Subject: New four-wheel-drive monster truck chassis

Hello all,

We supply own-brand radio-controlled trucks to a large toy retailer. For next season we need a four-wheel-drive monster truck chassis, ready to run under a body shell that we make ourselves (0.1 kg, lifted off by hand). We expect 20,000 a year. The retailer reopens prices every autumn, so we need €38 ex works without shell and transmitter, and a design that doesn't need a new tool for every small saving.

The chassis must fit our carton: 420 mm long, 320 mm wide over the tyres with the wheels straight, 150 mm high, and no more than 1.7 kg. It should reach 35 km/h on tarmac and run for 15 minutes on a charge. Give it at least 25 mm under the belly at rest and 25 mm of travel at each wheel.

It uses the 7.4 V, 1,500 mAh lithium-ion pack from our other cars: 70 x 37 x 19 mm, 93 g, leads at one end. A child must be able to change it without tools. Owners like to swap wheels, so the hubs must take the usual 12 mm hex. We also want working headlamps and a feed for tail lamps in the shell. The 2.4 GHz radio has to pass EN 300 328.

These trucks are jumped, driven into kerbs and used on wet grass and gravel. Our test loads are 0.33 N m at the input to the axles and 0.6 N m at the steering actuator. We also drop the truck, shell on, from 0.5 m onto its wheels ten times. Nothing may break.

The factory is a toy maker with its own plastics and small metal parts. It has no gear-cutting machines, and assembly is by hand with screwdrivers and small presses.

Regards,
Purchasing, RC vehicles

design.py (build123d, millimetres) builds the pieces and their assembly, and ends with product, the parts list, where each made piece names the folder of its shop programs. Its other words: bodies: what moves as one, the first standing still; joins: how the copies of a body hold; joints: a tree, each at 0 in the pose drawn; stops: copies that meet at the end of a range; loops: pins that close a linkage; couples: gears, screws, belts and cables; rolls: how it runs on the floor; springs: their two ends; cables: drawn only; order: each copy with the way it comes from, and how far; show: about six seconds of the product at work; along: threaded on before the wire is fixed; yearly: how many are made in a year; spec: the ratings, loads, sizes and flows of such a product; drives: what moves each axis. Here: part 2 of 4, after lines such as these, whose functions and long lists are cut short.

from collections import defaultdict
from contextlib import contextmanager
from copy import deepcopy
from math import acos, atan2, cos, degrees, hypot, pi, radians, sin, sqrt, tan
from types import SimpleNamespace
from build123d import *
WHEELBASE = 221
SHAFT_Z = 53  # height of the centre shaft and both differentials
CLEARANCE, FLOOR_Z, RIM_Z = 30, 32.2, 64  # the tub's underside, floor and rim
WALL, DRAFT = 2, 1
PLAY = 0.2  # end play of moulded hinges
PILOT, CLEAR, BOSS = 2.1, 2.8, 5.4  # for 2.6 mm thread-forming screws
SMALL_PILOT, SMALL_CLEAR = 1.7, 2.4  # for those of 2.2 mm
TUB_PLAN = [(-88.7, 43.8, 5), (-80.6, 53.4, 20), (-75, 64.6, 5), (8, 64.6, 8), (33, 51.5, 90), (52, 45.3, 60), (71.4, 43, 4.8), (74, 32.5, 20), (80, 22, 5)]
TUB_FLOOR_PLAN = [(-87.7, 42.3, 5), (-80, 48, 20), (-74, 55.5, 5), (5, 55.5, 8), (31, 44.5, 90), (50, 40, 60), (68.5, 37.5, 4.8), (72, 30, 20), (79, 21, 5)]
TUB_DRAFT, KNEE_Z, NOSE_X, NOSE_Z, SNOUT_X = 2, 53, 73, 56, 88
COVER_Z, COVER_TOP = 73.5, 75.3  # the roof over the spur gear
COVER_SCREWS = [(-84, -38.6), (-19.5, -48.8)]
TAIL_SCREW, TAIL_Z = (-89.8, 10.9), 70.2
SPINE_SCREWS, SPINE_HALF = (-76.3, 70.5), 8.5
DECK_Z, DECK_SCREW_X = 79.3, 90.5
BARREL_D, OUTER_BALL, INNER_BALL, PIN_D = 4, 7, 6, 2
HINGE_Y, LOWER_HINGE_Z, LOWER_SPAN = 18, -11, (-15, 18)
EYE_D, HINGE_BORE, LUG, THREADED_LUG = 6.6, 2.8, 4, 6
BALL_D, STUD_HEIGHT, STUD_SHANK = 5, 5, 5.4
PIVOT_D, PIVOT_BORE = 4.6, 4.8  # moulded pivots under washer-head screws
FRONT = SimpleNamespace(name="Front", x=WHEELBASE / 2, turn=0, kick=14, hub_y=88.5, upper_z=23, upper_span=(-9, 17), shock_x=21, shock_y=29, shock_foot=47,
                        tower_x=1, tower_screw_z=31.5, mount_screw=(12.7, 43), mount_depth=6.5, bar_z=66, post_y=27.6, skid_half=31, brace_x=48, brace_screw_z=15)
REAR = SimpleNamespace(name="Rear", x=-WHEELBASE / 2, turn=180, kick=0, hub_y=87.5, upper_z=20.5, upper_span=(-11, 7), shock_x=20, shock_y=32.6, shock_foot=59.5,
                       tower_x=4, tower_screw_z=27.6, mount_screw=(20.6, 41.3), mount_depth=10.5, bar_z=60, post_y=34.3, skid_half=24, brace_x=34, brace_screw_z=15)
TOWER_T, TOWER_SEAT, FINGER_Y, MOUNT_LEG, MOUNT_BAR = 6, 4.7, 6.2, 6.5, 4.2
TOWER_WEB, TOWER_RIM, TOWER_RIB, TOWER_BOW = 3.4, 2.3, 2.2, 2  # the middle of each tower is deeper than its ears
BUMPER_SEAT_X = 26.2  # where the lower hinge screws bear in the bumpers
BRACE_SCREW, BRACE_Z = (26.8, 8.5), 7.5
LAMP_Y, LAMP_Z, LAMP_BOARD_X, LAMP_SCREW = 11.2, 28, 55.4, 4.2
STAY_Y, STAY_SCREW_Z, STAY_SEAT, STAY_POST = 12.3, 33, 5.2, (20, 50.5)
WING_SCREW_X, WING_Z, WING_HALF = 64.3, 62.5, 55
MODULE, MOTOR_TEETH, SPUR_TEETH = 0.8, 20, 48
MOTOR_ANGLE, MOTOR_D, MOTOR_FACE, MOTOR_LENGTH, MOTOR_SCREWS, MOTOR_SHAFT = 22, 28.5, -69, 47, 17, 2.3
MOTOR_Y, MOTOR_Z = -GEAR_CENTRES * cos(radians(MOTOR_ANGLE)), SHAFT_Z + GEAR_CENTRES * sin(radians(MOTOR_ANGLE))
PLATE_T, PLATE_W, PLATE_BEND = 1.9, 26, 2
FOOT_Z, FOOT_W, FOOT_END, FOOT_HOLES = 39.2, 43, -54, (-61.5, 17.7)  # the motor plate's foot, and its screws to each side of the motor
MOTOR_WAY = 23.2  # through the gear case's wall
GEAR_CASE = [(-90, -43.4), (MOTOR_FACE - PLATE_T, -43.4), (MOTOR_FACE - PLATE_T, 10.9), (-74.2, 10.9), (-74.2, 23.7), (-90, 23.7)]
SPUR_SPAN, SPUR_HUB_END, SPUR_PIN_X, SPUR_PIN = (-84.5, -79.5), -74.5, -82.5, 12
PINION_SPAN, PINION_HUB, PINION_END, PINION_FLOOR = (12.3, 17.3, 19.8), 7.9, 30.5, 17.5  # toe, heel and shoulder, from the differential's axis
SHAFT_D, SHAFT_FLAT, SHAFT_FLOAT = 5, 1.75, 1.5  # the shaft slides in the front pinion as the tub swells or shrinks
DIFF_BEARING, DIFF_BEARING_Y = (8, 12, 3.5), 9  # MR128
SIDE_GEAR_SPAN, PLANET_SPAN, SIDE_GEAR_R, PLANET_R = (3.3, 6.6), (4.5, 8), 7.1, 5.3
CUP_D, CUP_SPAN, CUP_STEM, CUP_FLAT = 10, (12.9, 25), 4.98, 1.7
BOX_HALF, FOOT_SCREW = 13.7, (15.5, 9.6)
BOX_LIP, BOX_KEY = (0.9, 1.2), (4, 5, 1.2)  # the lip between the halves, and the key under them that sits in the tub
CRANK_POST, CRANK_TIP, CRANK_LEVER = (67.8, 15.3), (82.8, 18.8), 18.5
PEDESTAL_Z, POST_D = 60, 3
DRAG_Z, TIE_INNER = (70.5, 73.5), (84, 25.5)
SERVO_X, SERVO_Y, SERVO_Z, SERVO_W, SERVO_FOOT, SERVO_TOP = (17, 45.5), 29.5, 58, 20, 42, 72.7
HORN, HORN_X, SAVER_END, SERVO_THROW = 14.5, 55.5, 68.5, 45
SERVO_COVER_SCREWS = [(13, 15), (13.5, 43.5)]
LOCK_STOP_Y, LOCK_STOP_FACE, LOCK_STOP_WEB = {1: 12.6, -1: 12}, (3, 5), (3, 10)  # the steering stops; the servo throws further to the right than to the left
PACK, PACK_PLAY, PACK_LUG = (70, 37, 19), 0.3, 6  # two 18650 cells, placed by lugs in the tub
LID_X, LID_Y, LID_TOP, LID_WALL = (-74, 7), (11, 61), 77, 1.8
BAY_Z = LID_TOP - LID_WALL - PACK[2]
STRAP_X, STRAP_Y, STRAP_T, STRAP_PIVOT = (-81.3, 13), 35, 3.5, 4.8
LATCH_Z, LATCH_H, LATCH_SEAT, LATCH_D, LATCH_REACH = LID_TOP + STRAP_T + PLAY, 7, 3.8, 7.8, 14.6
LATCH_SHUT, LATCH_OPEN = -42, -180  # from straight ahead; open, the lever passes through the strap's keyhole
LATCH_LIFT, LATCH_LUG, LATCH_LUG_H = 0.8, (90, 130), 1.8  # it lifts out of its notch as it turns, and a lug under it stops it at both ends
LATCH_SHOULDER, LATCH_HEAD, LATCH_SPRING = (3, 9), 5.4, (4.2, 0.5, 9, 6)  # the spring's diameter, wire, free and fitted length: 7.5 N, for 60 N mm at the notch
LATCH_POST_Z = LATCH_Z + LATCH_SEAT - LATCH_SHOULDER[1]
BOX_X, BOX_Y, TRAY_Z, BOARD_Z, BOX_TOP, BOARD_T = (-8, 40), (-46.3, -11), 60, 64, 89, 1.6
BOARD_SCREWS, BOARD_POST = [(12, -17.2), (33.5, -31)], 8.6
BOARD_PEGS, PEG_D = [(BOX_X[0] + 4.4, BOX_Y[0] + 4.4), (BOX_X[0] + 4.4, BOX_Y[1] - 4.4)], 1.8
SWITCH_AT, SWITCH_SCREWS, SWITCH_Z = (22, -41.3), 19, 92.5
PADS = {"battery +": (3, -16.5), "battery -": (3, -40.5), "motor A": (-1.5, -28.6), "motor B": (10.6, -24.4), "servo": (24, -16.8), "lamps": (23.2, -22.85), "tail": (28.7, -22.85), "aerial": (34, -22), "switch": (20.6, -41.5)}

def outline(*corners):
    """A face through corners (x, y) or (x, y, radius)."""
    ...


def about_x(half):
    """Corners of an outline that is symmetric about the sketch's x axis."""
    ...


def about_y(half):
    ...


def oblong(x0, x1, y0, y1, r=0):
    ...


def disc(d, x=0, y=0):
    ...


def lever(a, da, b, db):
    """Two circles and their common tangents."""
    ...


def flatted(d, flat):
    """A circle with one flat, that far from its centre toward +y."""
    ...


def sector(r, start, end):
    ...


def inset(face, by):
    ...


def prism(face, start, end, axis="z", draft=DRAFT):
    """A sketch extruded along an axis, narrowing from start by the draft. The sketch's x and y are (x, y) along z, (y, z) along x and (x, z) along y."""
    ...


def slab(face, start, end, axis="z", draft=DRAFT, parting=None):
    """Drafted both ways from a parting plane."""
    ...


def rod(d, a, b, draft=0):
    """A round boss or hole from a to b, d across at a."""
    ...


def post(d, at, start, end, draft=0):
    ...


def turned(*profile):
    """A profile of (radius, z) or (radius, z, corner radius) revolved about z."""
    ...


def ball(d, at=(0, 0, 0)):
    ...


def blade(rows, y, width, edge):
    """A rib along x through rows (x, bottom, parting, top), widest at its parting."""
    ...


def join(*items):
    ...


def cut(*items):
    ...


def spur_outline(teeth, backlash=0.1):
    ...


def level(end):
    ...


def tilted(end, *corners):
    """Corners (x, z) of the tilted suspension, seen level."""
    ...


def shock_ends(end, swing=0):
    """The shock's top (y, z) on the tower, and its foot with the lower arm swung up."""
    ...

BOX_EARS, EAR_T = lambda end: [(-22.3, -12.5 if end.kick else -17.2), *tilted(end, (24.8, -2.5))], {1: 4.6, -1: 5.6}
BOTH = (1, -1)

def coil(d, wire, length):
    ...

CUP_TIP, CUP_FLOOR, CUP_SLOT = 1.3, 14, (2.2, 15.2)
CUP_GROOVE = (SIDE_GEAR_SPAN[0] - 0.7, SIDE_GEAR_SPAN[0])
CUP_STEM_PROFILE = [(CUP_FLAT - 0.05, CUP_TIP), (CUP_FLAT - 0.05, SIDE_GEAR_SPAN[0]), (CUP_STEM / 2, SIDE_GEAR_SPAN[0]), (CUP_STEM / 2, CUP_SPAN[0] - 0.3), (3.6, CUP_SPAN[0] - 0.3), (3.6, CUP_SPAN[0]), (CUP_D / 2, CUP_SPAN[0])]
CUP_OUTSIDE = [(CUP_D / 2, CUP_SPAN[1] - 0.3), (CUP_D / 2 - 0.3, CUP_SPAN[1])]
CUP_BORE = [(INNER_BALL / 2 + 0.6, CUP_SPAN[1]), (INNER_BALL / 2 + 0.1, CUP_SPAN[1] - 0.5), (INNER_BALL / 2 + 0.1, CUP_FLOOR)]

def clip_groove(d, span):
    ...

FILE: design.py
def make_output_cup():
    with BuildPart() as cup:
        join(turned((0, CUP_TIP), *CUP_STEM_PROFILE, *CUP_OUTSIDE, *CUP_BORE, (0, CUP_FLOOR)))
        cut(clip_groove(2.3, CUP_GROOVE))
        cut(prism(oblong(-6, 6, -CUP_SLOT[0] / 2, CUP_SLOT[0] / 2), CUP_SLOT[1], CUP_SPAN[1], draft=0), [prism(oblong(-3, 3, s * CUP_FLAT, s * 3), 0, SIDE_GEAR_SPAN[1], draft=0) for s in BOTH])
    return cup.part


SHAFT_END, SHAFT_SHOULDER = WHEELBASE / 2 - PINION_FLOOR - SHAFT_FLOAT, WHEELBASE / 2 - PINION_END - SHAFT_FLOAT
SHAFT_GROOVE = (SPUR_HUB_END, SPUR_HUB_END + 0.7)
SHAFT_END_PROFILE = [(SHAFT_FLAT - 0.3, SHAFT_END), (SHAFT_D / 2, SHAFT_END - 1)]


def make_centre_shaft():
    with BuildPart() as shaft:
        join(turned(*about_x([(0, SHAFT_END), *SHAFT_END_PROFILE])))
        cut([prism(oblong(s * SHAFT_FLAT, s * 3, -3, 3), k * SHAFT_SHOULDER, k * SHAFT_END, draft=0) for s in BOTH for k in BOTH])
        cut(clip_groove(3.2, SHAFT_GROOVE), rod(PIN_D + 0.05, (-3, 0, SPUR_PIN_X), (3, 0, SPUR_PIN_X)))
    return shaft.part


SPUR_SEAT = PINION_END - WHEELBASE / 2


def make_spur_gear():
    """It sits on the rear pinion's hub; one loose pin joins gear, pinion and shaft, and an E-clip keeps the gear over the pin."""
    (back, front), root, hub, slot = SPUR_SPAN, MODULE * SPUR_TEETH / 2 - 3.2, 5.5, SPUR_PIN / 2 + 0.15
    with BuildPart() as gear:
        extrude(Plane.XY.offset(back) * spur_outline(SPUR_TEETH), front - back, dir=(0, 0, 1))
        cut(turned((slot + 1.4, back), (root, back), (root - 0.2, back + 1.3), (slot + 1.6, back + 1.3)), turned((hub, front), (root, front), (root - 0.2, front - 1.3), (hub + 0.2, front - 1.3)))
        join(post(2 * hub, (0, 0), front, SPUR_HUB_END, DRAFT))
        cut(post(PINION_HUB + 0.05, (0, 0), back, SPUR_SEAT), post(SHAFT_D + 0.2, (0, 0), back, SPUR_HUB_END), prism(oblong(-slot, slot, -1.03, 1.03), back, SPUR_PIN_X + PIN_D / 2, draft=0))
    return gear.part


MOTOR_PINION_Z, MOTOR_FLAT = (SPUR_SPAN[0] - 0.5, SPUR_SPAN[1] + 0.5, SPUR_SPAN[1] + 5.7), 0.85
MOTOR_PINION_HUB, SET_SCREW_Z = 8, sum(MOTOR_PINION_Z[1:]) / 2


def motor_pinion_bore():
    return flatted(MOTOR_SHAFT + 0.03, MOTOR_FLAT + 0.02)


def make_motor_pinion():
    back, front, hub = MOTOR_PINION_Z
    with BuildPart() as pinion:
        extrude(Plane.XY.offset(back) * spur_outline(MOTOR_TEETH), front - back, dir=(0, 0, 1))
        join(post(MOTOR_PINION_HUB, (0, 0), front, hub))
        cut(prism(motor_pinion_bore(), back, hub, draft=0), rod(3, (0, MOTOR_FLAT, SET_SCREW_Z), (0, 5, SET_SCREW_Z)))
    return pinion.part


PLATE_HOLES = [(0, 0, 10.2), (0, MOTOR_SCREWS / 2, 2.7), (0, -MOTOR_SCREWS / 2, 2.7)]
PLATE_BASE, PLATE_TOP, FOOT_LENGTH = FOOT_Z - MOTOR_Z, 13.4, FOOT_END - MOTOR_FACE + PLATE_T
PLATE_SIDE = [(FOOT_W / 2, PLATE_BASE + 8, 3), (PLATE_W / 2, -5, 6), (PLATE_W / 2, PLATE_TOP, 12)]


def motor_screws():
    return [(FOOT_HOLES[0], MOTOR_Y + s * FOOT_HOLES[1]) for s in BOTH]


def make_motor_plate():
    """An angle whose foot reaches under the motor; y is up and z forward."""
    top, screw_z = PLATE_BASE + PLATE_T, FOOT_HOLES[0] - MOTOR_FACE + PLATE_T
    with BuildPart() as plate:
        join(prism(outline((PLATE_TOP + 1, 0), (PLATE_BASE, 0, PLATE_BEND + PLATE_T), (PLATE_BASE, FOOT_LENGTH), (top, FOOT_LENGTH), (top, PLATE_T, PLATE_BEND), (PLATE_TOP + 1, PLATE_T)), -FOOT_W, FOOT_W, "x", 0))
        add(prism(outline(*about_y([(FOOT_W / 2, PLATE_BASE - 1), *PLATE_SIDE])), -1, FOOT_LENGTH + 1, draft=0), mode=Mode.INTERSECT)
        fillet(plate.edges().filter_by(Axis.Y).group_by(Axis.Z)[-1], 2)
        cut([post(d, (x, y), 0, PLATE_T) for x, y, d in PLATE_HOLES], [rod(CLEAR, (s * FOOT_HOLES[1], PLATE_BASE, screw_z), (s * FOOT_HOLES[1], top, screw_z)) for s in BOTH])
    return plate.part


# ---------------------------------------------------------------- gearboxes, level about the differential, split at y = 0
FINGER_BACK = FINGER_Y - 2.3


def finger_outline(end):
    top = end.tower_screw_z + 3.1
    if end is FRONT:
        deck = DECK_Z - SHAFT_Z
        return outline((-18, 15.5), (-22.6, 19), (-22.6, deck), (-13.7, deck), *tilted(end, (-7, top, 2), (end.tower_x, top), (end.tower_x, 26), (9, 26, 3), (15, 20)))
    return outline((-10, 20), (-10, 25, 2), (-5, top, 4), (end.tower_x, top), (end.tower_x, 20))


def finger(end):
    """What the tower is screwed to. The rear one has a rounded back."""
    if end is FRONT:
        return prism(finger_outline(end), FINGER_BACK, FINGER_Y + 2.5, "y")
    blank = prism(finger_outline(end), FINGER_BACK, 2 * FINGER_Y - FINGER_BACK, "y", 0)
    return blank.fillet(2, [edge for edge in blank.edges() if abs(edge.center().Y - FINGER_Y) > 1 and edge.center().Z > 20.1 and edge.center().X < end.tower_x - 0.1])


def gearbox_inside(end):
    floor = FLOOR_Z - SHAFT_Z + WALL
    return outline((-19.5, floor, 1), (17.7, floor, 1), *tilted(end, (20, -14.4, 2), (20, 19, 3), (-13.5, 19, 2)), (-19.5, 11, 2))


def gearbox_room(end, side=1):
    return prism(gearbox_inside(end), 0, side * (BOX_HALF - WALL), "y")


def gearbox_lip(end, depth, play=0):
    """The inner half of the wall along the seam, except at the pinion: a lip on one half, and with play its rebate in the other."""
    return prism(inset(gearbox_inside(end), -BOX_LIP[0] - play), 0, depth, "y", 0 if play else 8) - prism(oblong(-30, -17.4 - 4 * play, -30, 13), -5, 5, "y", 0)


def gearbox_rebate(end, side=1):
    return gearbox_lip(end, side * (BOX_LIP[1] + 0.2), 0.05)


def lock_stop(side):
    """A lug on the front gearbox's back. The tie rod's inner eye meets it just past the servo's throw, when a knock on the wheel opens the saver."""
    x, z = TIE_INNER[0] - FRONT.x, DRAG_Z[0] - STUD_HEIGHT - SHAFT_Z
    (wide, high), (web, reach) = LOCK_STOP_FACE, LOCK_STOP_WEB
    return [prism(oblong(x - wide / 2, x + wide / 2, z - high / 2, z + high / 2, 0.6), 0, LOCK_STOP_Y[side], "y"), prism(oblong(x, -20, z - web / 2, z + web / 2), 0, reach, "y")]


def gearbox_half(end, side):
    floor, tilt, (_, seat, width) = FLOOR_Z - SHAFT_Z, Rot(0, -end.kick, 0), DIFF_BEARING
    tail, shelf = TAIL_SCREW[0] - REAR.x, TAIL_Z - SHAFT_Z
    inner_top = [*tilted(end, (-15, 21, 2)), (-21.5, 12, 2)] if end is FRONT else [(-17.5, 21, 1), (-17.5, shelf), (-23.4, shelf, 0.5), (-23.4, 10.5), (-21.5, 9)]
    shell = outline((-21.5, floor, 2), (19, floor, 2), *tilted(end, (22, -15, 3), (22, 21, 4)), *inner_top)
    lugs = [(x, x + t, z) for (a, b), z in ((LOWER_SPAN, LOWER_HINGE_Z), (end.upper_span, end.upper_z)) for x, t in ((a - PLAY - THREADED_LUG, THREADED_LUG), (b + PLAY, LUG))]
    bearing = PINION_SPAN[2]
    with BuildPart() as half:
        join(prism(shell, 0, BOX_HALF, "y"), finger(end), prism(outline(*about_y([(BOX_KEY[0], floor + 1), (BOX_KEY[0], floor - BOX_KEY[2] + 0.4), (BOX_KEY[0] - 0.4, floor - BOX_KEY[2])])), 0, BOX_KEY[1], "y", 0.6))
        if end is FRONT:
            join(tilt * prism(outline((2, 20), (2, 24.5, 1), (10, 24.5, 3), (15, 20)), 0, 1.3, "y", 0), lock_stop(side))
        for x0, x1, z in lugs:
            join(tilt * prism(oblong(x0, x1, z - 3.1, z + 3.1), 0, HINGE_Y, "y", 0.6), tilt * rod(5.8, (x0 + 0.2, HINGE_Y, z), (x1 - 0.2, HINGE_Y, z)))
        join(tilt * prism(oblong(21, BRACE_SCREW[0] + 3.5, BRACE_Z - 6.1, BRACE_Z, 0.8), 0, 12, "y", 0.6), [rod(BOSS + 0.5, (x, 0, z), (x, EAR_T[side], z), DRAFT) for x, z in BOX_EARS(end)])
        cut(gearbox_room(end))
        join(rod(seat + 4, (0, BOX_HALF - 1, 0), (0, DIFF_BEARING_Y, 0), DRAFT), rod(seat + 4, (-20, 0, 0), (-25, 0, 0)) & prism(oblong(-30, 0, 0, 10), -10, 10, draft=0))
        ear_x, ear_z = BOX_EARS(end)[0]
        join(prism(oblong(-20.5, -18.4, -7.5, 7.5), BOX_HALF - 1, 0, "y"), prism(oblong(-20.5, -17.9, max(ear_z - 4.2, floor + 1), ear_z + 4.2), BOX_HALF - 1, 0, "y"))
        cut(rod(5.2, (ear_x, EAR_T[side], ear_z), (ear_x, BOX_HALF, ear_z), -DRAFT))
        join([prism(oblong(x - 2.6, x + 2.6, floor + 1, floor + 7.5, 1), BOX_HALF - 1, FOOT_SCREW[1] - 2.6, "y") for x in (-FOOT_SCREW[0] - 1, FOOT_SCREW[0])])
        cut(rod(seat, (0, 0, 0), (0, DIFF_BEARING_Y + width, 0)), rod(CUP_D + 0.6, (0, 0, 0), (0, 20, 0)))
        cut(rod(seat, (-bearing, 0, 0), (-bearing - width, 0, 0)), rod(seat - 2, (-17, 0, 0), (-26, 0, 0)))
        cut([rod(CLEAR if side > 0 else PILOT, (x, 0, z), (x, 7, z)) for x, z in BOX_EARS(end)])
        cut([post(PILOT, (x, FOOT_SCREW[1]), floor - 1, floor + 6.6) for x in (-FOOT_SCREW[0] - 1, FOOT_SCREW[0])])
        cut([tilt * rod(2.7 if x0 > 0 else PILOT, (x0 - 0.1, HINGE_Y, z), (x1 + 0.1, HINGE_Y, z)) for x0, x1, z in lugs])
        cut(tilt * rod(PILOT, (end.tower_x + 1, FINGER_Y, end.tower_screw_z), (end.tower_x - 6, FINGER_Y, end.tower_screw_z)), tilt * Pos(*BRACE_SCREW, BRACE_Z) * turned((0, 1), (SMALL_PILOT / 2, 1), (SMALL_PILOT / 2, -5), (0, -5 - 0.3 * SMALL_PILOT * bool(end.kick))))
        cut(post(PILOT, (DECK_SCREW_X - end.x, FINGER_Y), DECK_Z - SHAFT_Z + 1, DECK_Z - SHAFT_Z - 6.6) if end is FRONT else post(PILOT, (-tail, TAIL_SCREW[1]), shelf + 1, shelf - 6.6))
        if side > 0:
            join(gearbox_lip(end, -BOX_LIP[1]) - prism(gearbox_inside(end), 0, -5, "y", 0))
        else:
            cut(gearbox_rebate(end))
            mirror(about=Plane.XZ, mode=Mode.REPLACE)
    return half.part


def make_front_gearbox_left():
    return gearbox_half(FRONT, 1)


def make_front_gearbox_right():
    return gearbox_half(FRONT, -1)


def make_rear_gearbox_right():
    return gearbox_half(REAR, 1)


def make_rear_gearbox_left():
    return gearbox_half(REAR, -1)


# ---------------------------------------------------------------- towers, body mounts, bumpers and wing, in the tilted frame of their end
def tower(end, half, ribs, extra=()):
    """A deep rim round a web, with ribs from (y, z) to (y, z) that take the twist of the shock's overhung stud."""
    back, front, (ear_y, ear_z) = end.tower_x, end.tower_x + TOWER_T, shock_ends(end)[0]
    stud, web = end.shock_x - STUD_HEIGHT, back + TOWER_WEB
    face = outline(*about_y(half))
    depth = prism(outline(*about_x([(back, 40), (front, 40), (front, 19), (front + TOWER_BOW, 8)])), 0, 60, draft=0)
    with BuildPart() as part:
        join(prism(face, back, front + TOWER_BOW, "x"))
        cut(prism(inset(face, TOWER_RIM), front + TOWER_BOW, web, "x"))
        join([prism(lever((s * a[0], a[1]), TOWER_RIB, (s * b[0], b[1]), TOWER_RIB), back, front - 0.3, "x") for a, b in ribs for s in BOTH if s > 0 or a[0]])
        add(depth, mode=Mode.INTERSECT)
        for s in BOTH:
            (my, mz), foot = end.mount_screw, (s * FINGER_Y, end.tower_screw_z)
            join(rod(6.8, (back, s * ear_y, ear_z), (stud, s * ear_y, ear_z), 1.5), rod(BOSS + 0.2, (back, s * my, mz), (front + 0.4, s * my, mz), DRAFT), rod(8.4, (back, *foot), (front + TOWER_BOW + 0.2, *foot), DRAFT) & prism(face, back, front + 3, "x"))
            fins = [prism(Pos(s * ear_y, ear_z) * oblong(-a, a, -b, b), back, stud - 1, "x") for a, b in ((5, 0.8), (0.8, 5))]
            join([fin & rod(9, (back, s * ear_y, ear_z), (stud, s * ear_y, ear_z), 4.5) for fin in fins])
            join([rod(BOSS, (back, s * y, z), (back + STAY_SEAT, s * y, z), DRAFT) for y, z in extra])
            cut(rod(PILOT + 0.1, (stud, s * ear_y, ear_z), (stud - 7, s * ear_y, ear_z), 0.8), rod(PILOT, (back, s * my, mz), (front + 3, s * my, mz)), rod(CLEAR, (back, *foot), (front, *foot)))
            cut(rod(5.3, (back + TOWER_SEAT, *foot), (front + 3, *foot), -DRAFT), rod(2.8, (back, s * ear_y, ear_z), (stud - 8.2, s * ear_y, ear_z), 2))
            cut([[rod(CLEAR, (back, s * y, z), (front, s * y, z)), rod(5.9, (back + STAY_SEAT, s * y, z), (front + 3, s * y, z), -DRAFT)] for y, z in extra])
    return part.part


def make_front_tower():
    return tower(FRONT, [(0, 27.8), (10, 27.8, 3), (17, 36, 5), (32.8, 43, 2.5), (32.8, 52.5, 3), (19.5, 51.5, 4), (7.5, 45, 4), (0, 45)],
                 [((0, 29.3), (0, 43.5)), ((19, 39), (19, 49.5)), ((19.5, 49), (27, 42.6)), ((19, 39.5), (28, 47.5)), ((12.7, 43), (18, 39)), ((8, 34), (12.7, 43))])


def make_rear_tower():
    return tower(REAR, [(0, 23.8), (11, 23.8, 3), (22, 32, 5), (36.6, 35.8, 2.5), (36.6, 45.3, 3), (17.5, 45, 3), (7, 36.5, 4), (0, 36.5)],
                 [((0, 25), (0, 35)), ((20.6, 41), (20.6, 33)), ((22, 34), (31, 41)), ((22, 42), (29, 35.7)), ((12.5, 39), (20, 33))], [(STAY_Y, STAY_SCREW_Z)])


def body_mount(end):
    (leg_y, screw_z), top, face = end.mount_screw, end.bar_z, end.tower_x
    middle, tip, leg, depth = face - MOUNT_BAR, end.post_y, MOUNT_LEG / 2, 6.5
    with BuildPart() as mount:
        join(slab(outline(*about_y([(0, top - 3), (tip - 6, top - 3), (tip - 3.5, top - 4), (tip, top - 4), (tip, top - 1), (tip - 3.5, top - 1), (tip - 6, top), (0, top)])), middle - 4, middle + 4, "x"))
        for s in BOTH:
            join(post(8.1, (middle, s * tip), top - 4.05, top - 0.95), Pos(middle, s * tip, top - 1) * turned((0, 0), (2.1, 0), (2.1, 5), (0, 5)), ball(5, (middle, s * tip, top + 5)))
            join(slab(oblong(s * leg_y - leg, s * leg_y + leg, screw_z - 3.6, top - 2, 1), face - depth, face, "x", parting=middle))
            cut(prism(oblong(s * leg_y - leg + 1.4, s * leg_y + leg - 1.4, screw_z + 3.5, top - 4.5, 0.8), face - depth, face - 2.4, "x"))
            join(rod(5.8, (middle, s * leg_y, screw_z), (face - end.mount_depth, s * leg_y, screw_z), DRAFT))
            cut([rod(CLEAR if z == screw_z else 2.2, (face - end.mount_depth, s * leg_y, z), (face, s * leg_y, z)) for z in (screw_z, screw_z + 6.5, screw_z + 11.5)], rod(1.4, (middle - 3, s * tip, top + 1.5), (middle + 3, s * tip, top + 1.5)))
    return mount.part


def make_front_body_mount():
    return body_mount(FRONT)


def make_rear_body_mount():
    return body_mount(REAR)


# The back of each bumper in plan as (x, y), and the back of its skid as (x, z)
FRONT_BUMPER_PLAN, FRONT_SKID = [(57, 0), (57, 22), (54.5, 36), (46.5, 63)], [(35.6, -15.6), (57, 13)]
REAR_BUMPER_PLAN, REAR_SKID = [(41.5, 0), (41.5, 24), (43.8, 34), (43.5, 53)], [(27.7, -15.6), (41.5, 12)]


def band(plan, thick, low, high, behind=0):
    """What lies within thick of a bumper's back, between two heights."""
    line = [*[(x, -y) for x, y in plan[:0:-1]], *plan[1:]]
    return prism(outline(*[(x - behind, y) for x, y in line], *[(x + thick, y) for x, y in reversed(line)]), low, high, draft=0)


def hinge_wells():
    return [rod(5.3, (BUMPER_SEAT_X, s * HINGE_Y, LOWER_HINGE_Z), (60, s * HINGE_Y, LOWER_HINGE_Z), -0.8) for s in BOTH]


def bumper_root(end, skid):
    """The skid, and the sleeves that the lower hinge screws clamp to the gearbox."""
    (x0, z0), (x1, z1) = skid
    face, thick, half_top = LOWER_SPAN[1] + PLAY + LUG - 0.2, 2.8, end.skid_half
    plan = prism(outline(*about_y([(HINGE_Y + 2, z0), (half_top, z1 - 2), (half_top, z1 + 1.5)])), x0 - 1, x1 + 8, "x")
    join(prism(outline((x0, z0), (x0 + thick, z0), (x1 + thick, z1), (x1 + thick + 1.4, z1), (x1 + thick + 1.4, z1 + 1.1), (x1, z1 + 1), (x1, z1)), -40, 40, "y", 0) & plan)
    sleeve_end = x0 + (x1 - x0) * (LOWER_HINGE_Z - z0) / (z1 - z0) + thick
    for s in BOTH:
        join(rod(8.4, (sleeve_end, s * HINGE_Y, LOWER_HINGE_Z), (face, s * HINGE_Y, LOWER_HINGE_Z), DRAFT))
        web = outline((s * (HINGE_Y - 1.2), LOWER_HINGE_Z + 3), (s * (HINGE_Y + 1.2), LOWER_HINGE_Z + 3), (s * (half_top - 2.6), z1), (s * (half_top - 5), z1))
        join(prism(web, x1 + 1, x0 - 6, "x", 0.6) & prism(outline((x0 - 4, z0 + 6), (x0 + 5, z0 + 6), (x1 + 1, z1), (x1 - 5, z1)), -40, 40, "y", 0))
        y, z = s * BRACE_SCREW[1], end.brace_screw_z
        join(rod(BOSS + 0.3, (x1 + 5, y, z), (end.brace_x + WALL, y, z), DRAFT))
        cut(rod(PILOT + 0.1, (end.brace_x, y, z), (x1 + 3, y, z), 0.8), rod(2.7, (BUMPER_SEAT_X, s * HINGE_Y, LOWER_HINGE_Z), (face, s * HINGE_Y, LOWER_HINGE_Z), -DRAFT))
    cut(hinge_wells())


def make_front_bumper():
    plan, thick, crown = FRONT_BUMPER_PLAN, 6, 220
    bar = outline(*about_y([(0, 11), (24, 11, 4), (47, 17, 3), (62, 23.5, 1.5), (62, 29, 1.5), (34, 23, 3), (24, 21.3), (0, 21.3)]))
    hoop = outline(*about_y([(0, 20), (31.5, 20), (31.5, 24), (22.5, 36.8, 2.5), (0, 36.8)]))
    with BuildPart() as bumper:
        join(prism(bar, 44, 65, "x") & band(plan, thick, 0, 40), prism(hoop, 54, 65, "x") & band(plan, thick + 0.4, 0, 40) & post(2 * crown, (plan[0][0] + thick + 0.3 - crown, 0), 0, 40))
        join([prism(outline((s * 19, 12), (s * 27, 13.5), (s * 47, 18.6), (s * 47, 22), (s * 33, 20), (s * 25, 19.4)), 48, 66, "x") & band(plan, thick + 1.1, 0, 40, -3) for s in BOTH])
        cut(prism(inset(bar, 2), 44, 65, "x") & band(plan, thick - 2.3, 0, 40, 3))
        cut(prism(outline(*about_y([(0, 21.8), (25.8, 21.8, 1), (20, 33.8, 1.5), (0, 33.8)])), 50, 66, "x", -0.6), prism(oblong(-7.5, 7.5, 12.6, 18, 0.8), 64, 62.3, "x"))
        for s in BOTH:
            join(prism(oblong(s * LAMP_Y - 6.4, s * LAMP_Y + 6.4, 20.5, 35), plan[0][0], plan[0][0] + WALL, "x", 0))
            cut(rod(4.4, (55, s * LAMP_Y, LAMP_Z), (60, s * LAMP_Y, LAMP_Z)), [rod(1.9, (55, s * LAMP_Y + k * LAMP_SCREW, LAMP_Z), (60, s * LAMP_Y + k * LAMP_SCREW, LAMP_Z)) for k in BOTH])
        bumper_root(FRONT, FRONT_SKID)
    return bumper.part


def make_rear_bumper():
    plan, thick = REAR_BUMPER_PLAN, 6.2
    bar = outline(*about_y([(0, 10.5), (28, 10.5, 4), (52, 15.5, 2), (52, 22, 2), (25, 21, 4), (0, 21)]))
    with BuildPart() as bumper:
        join(prism(bar, 41, 52, "x") & band(plan, thick, 0, 40), [prism(oblong(s * 29.5, s * 41.5, 14.5, 20, 1.6), 48, 52.6, "x", 15) for s in BOTH])
        cut(prism(inset(bar, 2), 41, 52, "x") & band(plan, thick - 2.3, 0, 40, 3))
        cut([prism(outline((50.2, s * 42), (48.4, s * 53), (53, s * 53)), 0, 40, draft=0) for s in BOTH])  # the tips taper
        bumper_root(REAR, REAR_SKID)
    return bumper.part


def lead_channel(end):
    """A way for the lamp lead, under a brace's rib."""
    return prism(oblong(BRACE_SCREW[0] - 1, end.brace_x - 1, -1.7, 1.7), BRACE_Z, BRACE_Z + 2.6)


def brace_front(end):
    """The face (x, z) of a brace's wall under its lip."""
    return [(end.brace_x + WALL - 0.08, BRACE_Z), (end.brace_x + WALL + 0.04, end.brace_screw_z + 4)]


def brace(end, lip):
    back, wall, half, top = BRACE_SCREW[0] - 4, end.brace_x, 12.5, end.brace_screw_z + 6
    with BuildPart() as part:
        join(prism(outline(*about_x([(back, half, 2), (back + 14 if lip else wall - 3, half), (wall + 1, half + 1.1)])), BRACE_Z, BRACE_Z + WALL, draft=0))
        join(prism(oblong(wall - 0.48, wall + (lip or WALL + 0.08), -half - 1.3, half + 1.3), BRACE_Z, top, draft=0.6), prism(oblong(back + 0.5, wall + 1, -3.2, 3.2), BRACE_Z + 1, BRACE_Z + 4.2))
        cut(lead_channel(end), prism(oblong(back - 1, back + 4.5, -1.8, 1.8), BRACE_Z, BRACE_Z + 5, draft=-DRAFT))
        if lip:
            cut(prism(outline(*brace_front(end), (wall + 10, top - 2), (wall + 10, BRACE_Z)), -20, 20, "y", 0))
            join([prism(oblong(back + 0.05, back + 1.8, s * 3.6, s * 10.4), BRACE_Z + 1, end.brace_screw_z - 2.5) for s in BOTH])  # cheeks beside the lamps' lead, low enough for a driver to pass
        for s in BOTH:
            join(prism(outline((wall - 9, BRACE_Z + 1), (wall, BRACE_Z + 1), (wall, top - 1)), s * (half - 1.4), s * (half - 0.2), "y", 0))
            cut(post(SMALL_CLEAR, (BRACE_SCREW[0], s * BRACE_SCREW[1]), BRACE_Z, BRACE_Z + 3), rod(CLEAR, (wall - 1, s * BRACE_SCREW[1], end.brace_screw_z), (wall + 3, s * BRACE_SCREW[1], end.brace_screw_z)))
    return part.part


def make_front_brace():
    return brace(FRONT, 6.5)


def make_rear_brace():
    return brace(REAR, 0)


LAMP_LENGTH = 9


def make_lamp_housing():
    """Along z from its seat on the bumper; x is across the truck."""
    with BuildPart() as lamp:
        join(prism(oblong(-6.2, 6.2, -5.2, 5.2, 4.8), 0, LAMP_LENGTH - 1.2, draft=1.5))
        cut(prism(oblong(-4.9, 4.9, -3.9, 3.9, 3.6), 0, LAMP_LENGTH, draft=0.6))
        join([post(3.4, (s * LAMP_SCREW, 0), LAMP_LENGTH - 1.2, 0, 0.8) for s in BOTH])
        join([prism(oblong(x - 0.55, x + 0.55, -h, h), LAMP_LENGTH - 1.2, LAMP_LENGTH, draft=0) for x, h in ((-3.6, 3.7), (-1.2, 4.7), (1.2, 4.7), (3.6, 3.7))])
        join([prism(oblong(-5.4, 5.4, y - 0.55, y + 0.55), LAMP_LENGTH - 1.2, LAMP_LENGTH - 0.2, draft=0) for y in (-1.4, 1.4)])
        cut([post(1.35, (s * LAMP_SCREW, 0), 0, 5.2) for s in BOTH])
    return lamp.part


STAY_ROWS = [(REAR.tower_x + STAY_SEAT, 30, 33, 36), (22, 30, 33, 36), (31, 25.5, 28.3, 31.3), (38, 25.5, 28.3, 31.3), (47, 31, 34.5, 38.5), (52.6, 37, 45, 46.6), (57.2, 43.6, 45, 56), (59.8, 49, 56, WING_Z), (64.3, 54, 58.5, WING_Z), (68.5, 58.5, 60.5, WING_Z)]


def make_wing_stay():
    with BuildPart() as stay:
        for s in BOTH:
            join(blade(STAY_ROWS, s * STAY_Y, 4.6, 4), post(5, (STAY_POST[0], s * STAY_Y), STAY_SCREW_Z, STAY_POST[1], DRAFT), rod(5.6, (STAY_ROWS[0][0], s * STAY_Y, STAY_SCREW_Z), (17, s * STAY_Y, STAY_SCREW_Z)))
            cut(rod(PILOT, (5, s * STAY_Y, STAY_SCREW_Z), (16.7, s * STAY_Y, STAY_SCREW_Z)), post(SMALL_PILOT, (WING_SCREW_X, s * STAY_Y), WING_Z, 50), post(SMALL_PILOT, (STAY_POST[0], s * STAY_Y), STAY_POST[1], STAY_POST[1] - 7.5))
        join([rod(4.2, (x, -STAY_Y, z), (x, STAY_Y, z)) for x, z in ((35.5, 28.3), (54.9, 45))])
    return stay.part


WING_T, WING_SEAT = 1.8, 1.4
WING_ROWS = [(50, 59.5, 60.5, 61.5), (55, 56.5, 63.4, 67.5), (69, 56.5, 63.4, 73), (79.3, 60, 66.5, 76.5), (80.3, 60.5, 70, 76.8), (88.5, 66, 74.3, 78.5), (93, 74, 76.5, 78.5)]


def make_wing():
    top = WING_Z + WING_T
    main = outline((55, WING_Z, 0.7), (69.3, WING_Z, 20), (79, 65.5), (79, 67.3), (69, top, 20), (55, top, 0.7))
    flap = outline((80.5, 69.1), (85, 70.7, 12), (88.5, 73.3), (88.5, 75.2), (84.6, 72.4, 12), (80.5, 71))
    with BuildPart() as wing:
        join([prism(face, -WING_HALF, WING_HALF, "y", 0) for face in (main, flap)], [blade(WING_ROWS, s * WING_HALF, 2.2, 1.7) for s in BOTH])
        join([prism(outline((76, 65.3), (79, 65.9), (83, 70.6), (80.5, 70.6)), y - 0.5, y + 0.5, "y", 0) for y in (-27, 0, 27)])
        cut([[post(SMALL_CLEAR, (WING_SCREW_X, s * STAY_Y), WING_Z - 1, top + 1), post(5.6, (WING_SCREW_X, s * STAY_Y), WING_Z + WING_SEAT, top + 1, -DRAFT)] for s in BOTH])
    return wing.part


# ---------------------------------------------------------------- tub and covers, in the truck's frame
def hollow_post(at, top):
    """A tall screw boss on the tub's floor, cored from below."""
    join(post(BOSS, at, top, FLOOR_Z - 1, -1.6))
    cut(post(PILOT, at, top, top - 7), post(4.2, at, CLEARANCE, top - 8.8, 1))


def foot_screws():
    return [(level(end) * Pos(x, s * FOOT_SCREW[1], CLEARANCE - SHAFT_Z)).position for end in (FRONT, REAR) for x in (-FOOT_SCREW[0] - 1, FOOT_SCREW[0]) for s in BOTH]

def tub_body(wall=0):
    """The tub's outside, or with a wall its inside: upright down to the knee, then leaning in to the floor."""
    plan = lambda corners, by: inset(outline(*about_x(corners)), by) if by else outline(*about_x(corners))
    knee = wall + (RIM_Z - KNEE_Z) * tan(radians(TUB_DRAFT))
    sections = [Pos(0, 0, FLOOR_Z if wall else CLEARANCE) * plan(TUB_FLOOR_PLAN, wall * 0.85), Pos(0, 0, KNEE_Z) * plan(TUB_PLAN, knee), Pos(0, 0, RIM_Z) * plan(TUB_PLAN, wall)]
    return loft(sections, ruled=True, mode=Mode.PRIVATE).solid()


def tub_openings():
    """The step in the rim, the lowered nose, and the ways to both gearboxes."""
    return [prism(inset(outline(*about_x(TUB_PLAN)), 1.2), RIM_Z - 0.8, RIM_Z + 1, draft=0), prism(oblong(NOSE_X, 95, -50, 50), NOSE_Z, RIM_Z + 1, draft=-DRAFT),
            *[prism(oblong(s * 75, s * 140, -BOX_HALF - 0.3, BOX_HALF + 0.3), FLOOR_Z, RIM_Z + 1, draft=-DRAFT) for s in BOTH]]


def key_pockets():
    return [prism(oblong(end.x - BOX_KEY[0] - 0.05, end.x + BOX_KEY[0] + 0.05, -BOX_KEY[1] - 0.05, BOX_KEY[1] + 0.05), FLOOR_Z, FLOOR_Z - BOX_KEY[2] - 0.1, draft=0) for end in (FRONT, REAR)]


def rib(x0, x1, y0, y1, top):
    return prism(oblong(x0, x1, y0, y1), FLOOR_Z - 1, top, draft=0.6)


def battery_bay(within):
    """Ribs that carry the pack, with lugs that lead it in and place it inside the lid's skirt."""
    (x0, x1), (y0, y1), top, middle = LID_X, LID_Y, BAY_Z + PACK_LUG, sum(LID_X) / 2
    pack = Pos(middle, sum(LID_Y) / 2) * oblong(*[s * (size / 2 + PACK_PLAY) for size in PACK[:2] for s in BOTH])
    room = [prism(pack, BAY_Z, top, draft=0), prism(pack, top - 2.5, top + 1, draft=-25),
            prism(oblong(x0, x1, 0, y1 + 0.1), BAY_Z, RIM_Z, draft=-DRAFT) - prism(oblong(x0 + 2.5, x1 - 2.5, y0 + 2.5, y1 - 2.5), BAY_Z, RIM_Z)]
    ribs = [*[rib(x - 1.1, x + 1.1, y0 - 1, 70, top) for x in (x0 + 8, middle, x1 - 9)], rib(x0 + 2.3, x0 + 8, 28, 30.2, top), rib(x1 - 9, x1 + 1, 28, 30.2, top)]
    join([(one - room) & within for one in ribs], rib(x0 + 2, x1 - 5, y0 - 2.3, y0 - 0.1, RIM_Z), rib(x1 - 0.2, x1 + 2.1, 22, 36, top), rib(x1 - 0.2, x1 + 1.6, 44, 66, RIM_Z) & within)  # the last is a sill under the pack's leads


SHAFT_WAY = SHAFT_D + 1.6


def motor_bay(within):
    """A wall that shuts the spur gear in, bosses and guides for the motor plate's foot, and a cradle that only catches the can in a crash."""
    outside = outline(*GEAR_CASE)
    wall = prism(outside, FLOOR_Z - 1, RIM_Z, draft=0.6) - prism(inset(outside, 2.2), FLOOR_Z - 1, RIM_Z, draft=-0.6) - prism(oblong(-95, -86, -41, 21.3), FLOOR_Z - 2, RIM_Z + 1, draft=0)
    ways = [prism(lever((y, z), d, (y, RIM_Z + 5), d + 0.4), -74, -70, "x", 0) for y, z, d in ((0, SHAFT_Z, SHAFT_WAY), (MOTOR_Y, MOTOR_Z, MOTOR_WAY))]
    x, y = COVER_SCREWS[0]
    join((wall - ways) & within, rib(x - 6, x + 2.2, y - 4, y, RIM_Z) & within)
    foot = prism(oblong(-80, -40, MOTOR_Y - FOOT_W / 2 - 0.05, MOTOR_Y + FOOT_W / 2 + 0.05), FOOT_Z, FOOT_Z + 3, draft=-5)
    join([rib(x - 1.1, x + 1.1, MOTOR_Y - FOOT_W / 2 - 2.3, MOTOR_Y + FOOT_W / 2 + 2.3, FOOT_Z + 2) - foot for x in (FOOT_HOLES[0], FOOT_END - 1.6)], [post(BOSS, at, FOOT_Z, FLOOR_Z - 1, -DRAFT) for at in motor_screws()])
    cut([post(PILOT, at, FOOT_Z, FOOT_Z - 7) for at in motor_screws()])
    join(rib(-29.1, -26.9, MOTOR_Y - 13, MOTOR_Y + 13, MOTOR_Z - 6.5) - round_motor(MOTOR_D + 0.6, -30, -26))


def make_tub():
    tongue = WHEELBASE / 2 + 20
    with BuildPart() as tub:
        join(tub_body(), prism(oblong(78, SNOUT_X, -16.6, 16.6), NOSE_Z, CLEARANCE), prism(oblong(-tongue, tongue, -BOX_HALF, BOX_HALF, 3), CLEARANCE, FLOOR_Z, draft=0))
        cut(tub_body(WALL))
        cut(tub_openings(), key_pockets())
        # Battery bay, motor bay and servo pocket
        within = tub_body(WALL / 2)
        battery_bay(within)
        motor_bay(within)
        pocket = oblong(SERVO_X[0] - 0.1, SERVO_X[1] + 0.1, SERVO_Y - SERVO_W / 2 - 0.1, SERVO_Y + SERVO_W / 2 + 0.1)
        ribs = [prism(oblong(x - 1, x + 1, SERVO_Y - 14, 55), FLOOR_Z, SERVO_FOOT + 6, draft=0.6) for x in (SERVO_X[0] + 5, SERVO_X[1] - 8)]
        ribs.append(prism(oblong(SERVO_X[0] - 3.5, SERVO_X[1] + 3.5, SERVO_Y - 1, SERVO_Y + 1), FLOOR_Z, SERVO_FOOT + 6, draft=0.6))
        join([(one - prism(pocket, SERVO_FOOT, RIM_Z, draft=-0.6)) & within for one in ribs])
        for at in COVER_SCREWS:
            hollow_post(at, RIM_Z)
        for at in SERVO_COVER_SCREWS:
            hollow_post(at, SERVO_TOP)
        for at in BOARD_SCREWS:
            join(post(BOARD_POST, at, TRAY_Z, FLOOR_Z - 1, -DRAFT))
            cut(post(5.5, at, TRAY_Z - WALL, CLEARANCE, -DRAFT), post(CLEAR, at, TRAY_Z, TRAY_Z - 3))
        for s in BOTH:
            at = CRANK_POST[0], s * CRANK_POST[1]
            join(post(6.8, at, PEDESTAL_Z, FLOOR_Z - 1, -1.5))
            cut(post(POST_D + 0.02, at, PEDESTAL_Z, PEDESTAL_Z - 7.5), post(4.8, at, CLEARANCE, PEDESTAL_Z - 9.5, DRAFT))
        cut([Pos(p) * turned((0, 0), (2.6, 0), (CLEAR / 2, 1.2), (CLEAR / 2, FLOOR_Z - CLEARANCE), (0, FLOOR_Z - CLEARANCE)) for p in foot_screws()])
    return tub.part


CASE_FACE = MOTOR_FACE - PLATE_T - 0.1
HUMP_X, MOTOR_WINDOW = (-75, -12), (-59, -35.7)
ROOF_PLAN = [(-88.7, 43.3, 2.5), (LID_X[0] - 0.2, 43.3), (LID_X[0] - 0.2, 10.6), (CASE_FACE, 10.6), (CASE_FACE, -43.3), (-88.7, -43.3, 2.5)]


def round_motor(d, start, end):
    return rod(d, (start, MOTOR_Y, MOTOR_Z), (end, MOTOR_Y, MOTOR_Z))


def motor_cover_room():
    """Round the spur gear and beside it, round the motor and its plate, and under the tail."""
    return [prism(outline((-86.8, 21.7), (-76, 21.7), (-76, 8.8), (CASE_FACE - 1.8, 8.8), (CASE_FACE - 1.8, -41.4), (-86.8, -41.4)), RIM_Z, COVER_Z), prism(oblong(-86.8, -76, 23.5, 41.4), RIM_Z, COVER_Z),
            round_motor(MOTOR_D + 1, CASE_FACE - 0.2, HUMP_X[1] + 1), round_motor(MOTOR_WAY, CASE_FACE - 2.5, CASE_FACE), prism(oblong(-95, -86, -BOX_HALF - 0.3, BOX_HALF + 0.3), TAIL_Z, RIM_Z - 1, draft=-DRAFT)]


def make_motor_cover():
    above = prism(oblong(-100, 0, -70, 0), RIM_Z, 90, draft=0)
    with BuildPart() as cover:
        join(prism(outline(*ROOF_PLAN), RIM_Z, COVER_TOP), round_motor(MOTOR_D + 4.8, *HUMP_X) & above)
        join(prism(outline((-88, -41), (-88, -43.6), (-80.2, -52.5), (-74.2, -62.2, 3), (HUMP_X[1], -62.4, 1), (HUMP_X[1], -41)), RIM_Z, RIM_Z + WALL, draft=0))
        join(prism(oblong(TAIL_SCREW[0] - 3.1, -87, -BOX_HALF, BOX_HALF, 2.5), TAIL_Z, TAIL_Z + WALL, draft=0))
        cut(motor_cover_room())
        join(prism(oblong(CASE_FACE - 1.8, CASE_FACE, 0.1 - SHAFT_WAY / 2, SHAFT_WAY / 2 - 0.1), RIM_Z, SHAFT_Z + SHAFT_WAY / 2))  # shuts the gear case over the shaft
        join([prism(oblong(-88, SPINE_SCREWS[0] - 4.8, s * 4.2, s * 7.2), COVER_TOP, COVER_TOP + WALL, draft=15) for s in BOTH])  # these carry on the spine's ribs
        cut(prism(oblong(*MOTOR_WINDOW, MOTOR_Y - 17.5, MOTOR_Y + 17.5), RIM_Z + 3, 90, draft=-DRAFT))
        join(post(BOSS, (STRAP_X[0], STRAP_Y), COVER_TOP - 1, 69.5, DRAFT), post(5, (SPINE_SCREWS[0], 0), COVER_TOP - 1, 68, DRAFT), post(7.8, COVER_SCREWS[0], COVER_TOP - 1, RIM_Z, 0.6))
        join(post(STRAP_PIVOT, (STRAP_X[0], STRAP_Y), COVER_TOP, LATCH_Z, DRAFT))
        cut(post(PILOT, (STRAP_X[0], STRAP_Y), 60, LATCH_Z), post(PILOT, (SPINE_SCREWS[0], 0), 60, 80), post(5.4, COVER_SCREWS[0], RIM_Z + WALL, 80, -0.6), [post(CLEAR, at, 60, 70) for at in COVER_SCREWS])
        cut([[post(CLEAR, (TAIL_SCREW[0], s * TAIL_SCREW[1]), 60, 80), post(5.3, (TAIL_SCREW[0], s * TAIL_SCREW[1]), TAIL_Z + WALL, 80, -DRAFT)] for s in BOTH])
    return cover.part


SPINE_TOP = COVER_TOP + WALL


def make_spine():
    back, front = SPINE_SCREWS
    with BuildPart() as spine:
        join(prism(outline(*about_x([(back - 4.5, SPINE_HALF, 2), (52, SPINE_HALF), (58, 5.5), (front + 3.5, 5.5, 3)])), COVER_TOP, SPINE_TOP, draft=0))
        for s in BOTH:
            join(prism(oblong(CASE_FACE + 0.5, 41, s * SPINE_HALF, s * (SPINE_HALF - 1.7)), COVER_TOP, COVER_TOP - 7), prism(oblong(back - 3, 54, s * 3.2, s * 5), SPINE_TOP, SPINE_TOP + 1.3, draft=0))
        join(post(BOSS, (front, 0), COVER_TOP, DECK_Z), post(BOSS, (front, 0), COVER_TOP, COVER_TOP - 2.7))
        cut(post(CLEAR, (back, 0), 70, 80), post(PILOT, (front, 0), 70, 80))
    return spine.part


DECK_TOP = DECK_Z + WALL


def make_front_deck():
    x, y = CRANK_POST
    plan = [(56, 7.5, 1), (61, 9, 3), (x - 5, y + 3.8, 3.5), (x + 3, y + 4.6, 4), (80, 10.6, 5), (DECK_SCREW_X + 3.6, 10, 1.5)]
    with BuildPart() as deck:
        join(prism(outline(*about_x(plan)), DECK_Z, DECK_TOP, draft=0))
        for s in BOTH:
            join(post(7.4, (x, s * y), DECK_TOP - 1, DECK_TOP + 1.8, DRAFT), prism(lever((x + 2, s * (y - 1)), 2, (79, s * 8.6), 2), DECK_TOP, DECK_TOP + 1.2, draft=0), prism(lever((60, s * 6.5), 1.8, (x - 2, s * (y - 2)), 1.8), DECK_TOP, DECK_TOP + 1.2, draft=0))
            join(post(7, (DECK_SCREW_X, s * FINGER_Y), DECK_TOP, DECK_TOP + 1), prism(lever((79.5, s * 8.4), 1.2, (DECK_SCREW_X - 3, s * 7.6), 1.2), DECK_TOP, DECK_TOP + 0.8, draft=0))
            cut(post(5.2, (DECK_SCREW_X, s * FINGER_Y), DECK_TOP, DECK_TOP + 1))
            cut(prism(outline((71, s * 9.5, 0.6), (82.5, s * 4.2, 0.6), (75, s * 4.2, 0.6)), DECK_Z, DECK_TOP, draft=0))
            cut(post(POST_D + 0.05, (x, s * y), DECK_Z, DECK_TOP + 0.3), post(4, (x, s * y), DECK_TOP + 1.3, DECK_TOP + 2), post(CLEAR, (DECK_SCREW_X, s * FINGER_Y), DECK_Z, DECK_TOP))
        cut(post(CLEAR, (SPINE_SCREWS[1], 0), DECK_Z, DECK_TOP), post(CLEAR, (80.5, 0), DECK_Z, DECK_TOP))
    return deck.part


def battery_lid_room():
    """The lid's inside, and the way out for the leads."""
    return [prism(inset(oblong(*LID_X, *LID_Y, 6), LID_WALL), BAY_Z, LID_TOP - LID_WALL), prism(oblong(LID_X[1] - 3, LID_X[1] + 1, 46.8, 53.2), 67.8, BAY_Z - 1, draft=-10)]  # flared to find the leads; the tub's sill shuts it below them


def make_battery_lid():
    plan, middle = oblong(*LID_X, *LID_Y, 6), sum(LID_Y) / 2
    with BuildPart() as lid:
        join(prism(plan, BAY_Z, LID_TOP))
        fillet(lid.edges().group_by(Axis.Z)[-1], 2.2)
        cut(battery_lid_room())
        cut(prism(oblong(-26, -1, middle - 16, middle + 16, 2.5), LID_TOP, LID_TOP - 0.5, draft=0))
        for y in (middle - 12, middle, middle + 12):
            cut(prism(lever((-62.7, y), 6.5, (-37, y), 6.5), LID_TOP, LID_TOP - 0.5, draft=0))
    return lid.part


def latch_ridge(depth, reach):
    """The V under the latch's lever, along x from its axis."""
    return prism(outline(*about_y([(1.3, 0), (1.3 - depth, -depth)])), 0, reach, "x", 0)


def make_battery_strap():
    (a, b), low, top = STRAP_X, LID_TOP, LID_TOP + STRAP_T
    middle = (a + b) / 2
    half = lambda x: 9.6 - 4.6 * ((x - middle) / (b - middle)) ** 2 * 0.5 - 2.3 * abs(x - middle) / (b - middle)
    cell = lambda x0, x1: outline(*about_x([(x0, half(x0) - 3.3, 1), (x1, half(x1) - 3.3, 1)]))
    with BuildPart() as strap:
        join(prism(outline(*about_x([(a - 4.6, 4.7, 4.4), (middle, 10.4, 150), (b + 2, 4.7, 3)])), low, top), post(LATCH_D + 3.8, (b, 0), low, top, DRAFT))
        cut([prism(cell(x0, x1), top, top - 1.3, draft=0) for x0, x1 in ((a + 7, middle - 1.2), (middle + 1.2, b - 7))])
        cut([prism(inset(cell(x0, x1), 0.7), top, low) for x0, x1 in ((a + 7.4, -63.5), (-58, middle - 1.6), (middle + 2.4, -9.3), (-4.4, b - 7.4))])
        cut([post(2.4, (x, 0), top, top - 2.2) for x in (-60.7, -6.8)])
        # Both eyes are closed. The rear one is loose enough to tilt, so that the keyhole lifts off the open latch and the strap swings aside
        cut(post(STRAP_PIVOT + 0.5, (a, 0), low, top, -DRAFT), post(LATCH_D + 0.3, (b, 0), low, top, -DRAFT), prism(oblong(b - 10, b, -2.1, 2.1), low, top, draft=-DRAFT))
        cut(Pos(b, 0, LATCH_Z) * Rot(0, 0, LATCH_SHUT) * latch_ridge(PLAY + 0.7, LATCH_D))
    return strap.part


LATCH_FLOOR = LATCH_SEAT - LATCH_SPRING[3]


def make_battery_latch():
    """Its spring presses the ridge under the lever into a notch of the strap."""
    foot, turn = LATCH_POST_Z + 0.1 - LATCH_Z, LATCH_SHUT - LATCH_OPEN
    with BuildPart() as latch:
        join(slab(disc(LATCH_D), foot, LATCH_H, parting=0), prism(lever((0, 0), 3.8, (13, 0), 3.2), 0, LATCH_H - 2), prism(oblong(LATCH_REACH - 2.6, LATCH_REACH, -2.3, 2.3, 0.8), 0, LATCH_H))
        join(latch_ridge(PLAY + 0.6, LATCH_D / 2 + 2))
        cut(post(LATCH_HEAD + 0.2, (0, 0), LATCH_SEAT - LATCH_LIFT, LATCH_H, -0.6), post(LATCH_SPRING[0] + 0.2, (0, 0), LATCH_FLOOR, LATCH_H, -0.6), post(LATCH_SHOULDER[0] + 0.15, (0, 0), foot, LATCH_H))
        cut(prism(sector(LATCH_D, LATCH_LUG[0], LATCH_LUG[1] + turn), foot, foot + LATCH_LUG_H + 0.1, draft=0))
    return latch.part


def make_latch_spring():
    return coil(*LATCH_SPRING[:2], LATCH_SPRING[3])


SERVO_COVER_TOP = SERVO_TOP + WALL


def make_servo_cover():
    x0, x1, y0, y1 = SERVO_X[0] - 0.1, SERVO_X[1] + 0.1, SERVO_Y - SERVO_W / 2 - 0.1, SERVO_Y + SERVO_W / 2 + 0.1
    with BuildPart() as cover:
        join(prism(outline((9.3, 11.2, 2), (x1 + 1.7, 11.2, 1), (x1 + 1.7, y1 + 1.7, 1), (18, y1 + 1.7), (17, 47, 2), (9.3, 47, 2)), SERVO_TOP, SERVO_COVER_TOP, draft=0))
        join(prism(oblong(x0 + 2, x1 + 1.7, y0 - 1.7, y1 + 1.7, 1), SERVO_TOP, SERVO_TOP - 7, draft=0.6) - prism(oblong(x0, x1, y0, y1), SERVO_TOP, SERVO_TOP - 8, draft=-0.6))
        join(post(7.2, (STRAP_X[1], STRAP_Y), SERVO_COVER_TOP, LATCH_POST_Z), post(BOSS, (STRAP_X[1], STRAP_Y), SERVO_TOP, SERVO_TOP - 3.5))
        join(Pos(STRAP_X[1], STRAP_Y, LATCH_POST_Z) * Rot(0, 0, LATCH_SHUT) * (prism(sector(3.55, *LATCH_LUG), 0, LATCH_LUG_H, draft=0) - post(LATCH_SHOULDER[0] + 0.6, (0, 0), 0, LATCH_LUG_H)))
        cut([prism(oblong(20, x1 + 2, y - 0.5, y + 0.5), SERVO_COVER_TOP, SERVO_COVER_TOP - 0.5, draft=0) for y in (17.5, 27.5)], prism(oblong(41.5, 42.5, 11, 42), SERVO_COVER_TOP, SERVO_COVER_TOP - 0.5, draft=0))
        cut([post(CLEAR, at, 70, 80) for at in SERVO_COVER_SCREWS], post(PILOT, (STRAP_X[1], STRAP_Y), 60, 80))
    return cover.part


BOX_SEAM, BOX_WALL = TRAY_Z + 2, 1.6
BOARD_OUTLINE = (BOX_X[0] + 2.4, BOX_X[1] - 2.4, BOX_Y[0] + 2.4, BOX_Y[1] - 2.4)


def make_electronics_tray():
    plan = oblong(*BOX_X, *BOX_Y, 2)
    with BuildPart() as tray:
        join(prism(plan, TRAY_Z, BOX_SEAM, draft=0), prism(inset(plan, BOX_WALL + 0.15), BOX_SEAM, BOX_SEAM + 1, draft=0))
        cut(prism(oblong(BOX_X[0] + 2.9, BOX_X[1] - 2.9, BOX_Y[0] + 2.9, BOX_Y[1] - 2.9, 1), BOX_SEAM + 1, TRAY_Z + 1.3, draft=0))
        join([post(BOSS, at, TRAY_Z + 1, BOARD_Z, DRAFT) for at in BOARD_SCREWS], [[post(3.2, at, TRAY_Z + 1, BOARD_Z), post(PEG_D, at, BOARD_Z, BOARD_Z + BOARD_T + 0.8, 3)] for at in BOARD_PEGS])
        join([post(BOARD_POST + 3, at, TRAY_Z, TRAY_Z - 1.5) - post(BOARD_POST + 0.1, at, TRAY_Z, TRAY_Z - 1.5, -12) for at in BOARD_SCREWS])  # rings that sit over the tub's posts
        cut([post(CLEAR, at, TRAY_Z, BOARD_Z, -DRAFT) for at in BOARD_SCREWS])
    return tray.part


def switch_screws():
    return [(SWITCH_AT[0] + s * SWITCH_SCREWS / 2, SWITCH_AT[1]) for s in BOTH]


def electronics_room():
    return prism(inset(oblong(*BOX_X, *BOX_Y, 2), BOX_WALL), BOX_SEAM, BOX_TOP - BOX_WALL, draft=0.7)


def vent_slot(reach=1):
    return prism(oblong(-40, -29, BOARD_Z + 5.5, BOARD_Z + 7.1), BOX_X[1] - 3, BOX_X[1] + reach, "x", 0)


def make_electronics_cover():
    plan, under = oblong(*BOX_X, *BOX_Y, 2), BOX_TOP - BOX_WALL
    with BuildPart() as cover:
        join(prism(plan, BOX_SEAM, BOX_TOP, draft=0.7))
        cut(electronics_room())
        join([post(5, at, BOARD_Z + BOARD_T, under, -0.6) for at in BOARD_SCREWS], [post(4.4, at, under - 1.5, SWITCH_Z, 0.6) for at in switch_screws()])
        cut([post(PILOT, at, BOARD_Z, under - 1, 0.6) for at in BOARD_SCREWS], [post(SMALL_PILOT, at, under - 2, SWITCH_Z) for at in switch_screws()])
        cut(prism(oblong(20, 36, -23, -13.4), under, BOX_TOP, draft=0), prism(oblong(SWITCH_AT[0] - 6.3, SWITCH_AT[0] + 6.3, SWITCH_AT[1] - 2.8, SWITCH_AT[1] + 2.8), under, BOX_TOP, draft=0))
        cut(prism(outline((-9, -40.5), (7.5, -40.5, 7), (7.5, -15, 11), (-9, -15)), 77, BOX_TOP + 1, draft=-DRAFT))  # way out for the power leads
        cut(vent_slot())
    return cover.part


def make_main_board():
    with BuildPart() as board:
        extrude(oblong(*BOARD_OUTLINE, 1), BOARD_T, dir=(0, 0, 1))
        cut([post(CLEAR, at, 0, BOARD_T) for at in BOARD_SCREWS], [post(PEG_D + 0.2, at, 0, BOARD_T) for at in BOARD_PEGS], [post(1.7, PADS[name], 0, BOARD_T) for name in ("battery +", "battery -", "motor A", "motor B")])
    return board.part


LAMP_BOARD = (-18.5, 18.5, -5, 5)
LAMP_BOARD_HOLES = [(s * LAMP_Y + k * LAMP_SCREW, 0) for s in BOTH for k in BOTH]


def make_lamp_board():
    with BuildPart() as board:
        extrude(oblong(*LAMP_BOARD, 1), BOARD_T, dir=(0, 0, 1))
        cut([post(1.9, at, 0, BOARD_T) for at in LAMP_BOARD_HOLES])
    return board.part


# ---------------------------------------------------------------- steering
CRANK_TOP = DECK_Z - 0.35
CRANK_ARM_Z, CRANK_LEVER_Z = (DRAG_Z[1] + PLAY, DRAG_Z[1] + 2.7), (SERVO_Z + HORN - STUD_HEIGHT - 4, SERVO_Z + HORN - STUD_HEIGHT)


def crank(side):
    tip = CRANK_TIP[0] - CRANK_POST[0], side * (CRANK_TIP[1] - CRANK_POST[1])
    with BuildPart() as part:
        join(post(6.8, (0, 0), CRANK_ARM_Z[0], PEDESTAL_Z + 0.05, 0.6), post(6.8, (0, 0), CRANK_ARM_Z[0], CRANK_TOP, 0.6), prism(lever((0, 0), 6, tip, 7.6), *CRANK_ARM_Z, draft=0))
        if side < 0:
            join(prism(lever((0, 0), 5.6, (-CRANK_LEVER, 0), 7), CRANK_LEVER_Z[1], CRANK_LEVER_Z[0]), post(BOSS, (-CRANK_LEVER, 0), CRANK_LEVER_Z[0], CRANK_LEVER_Z[1] - 5.6))
            cut(post(PILOT, (-CRANK_LEVER, 0), 60, 70))
        cut(post(POST_D + 0.15, (0, 0), 55, 85), post(PIVOT_BORE, tip, 70, 80))
    return part.part


def make_left_crank():
    return crank(1)


def make_right_crank():
    return crank(-1)


DRAG_PIVOT_TOP = CRANK_ARM_Z[1] + PLAY
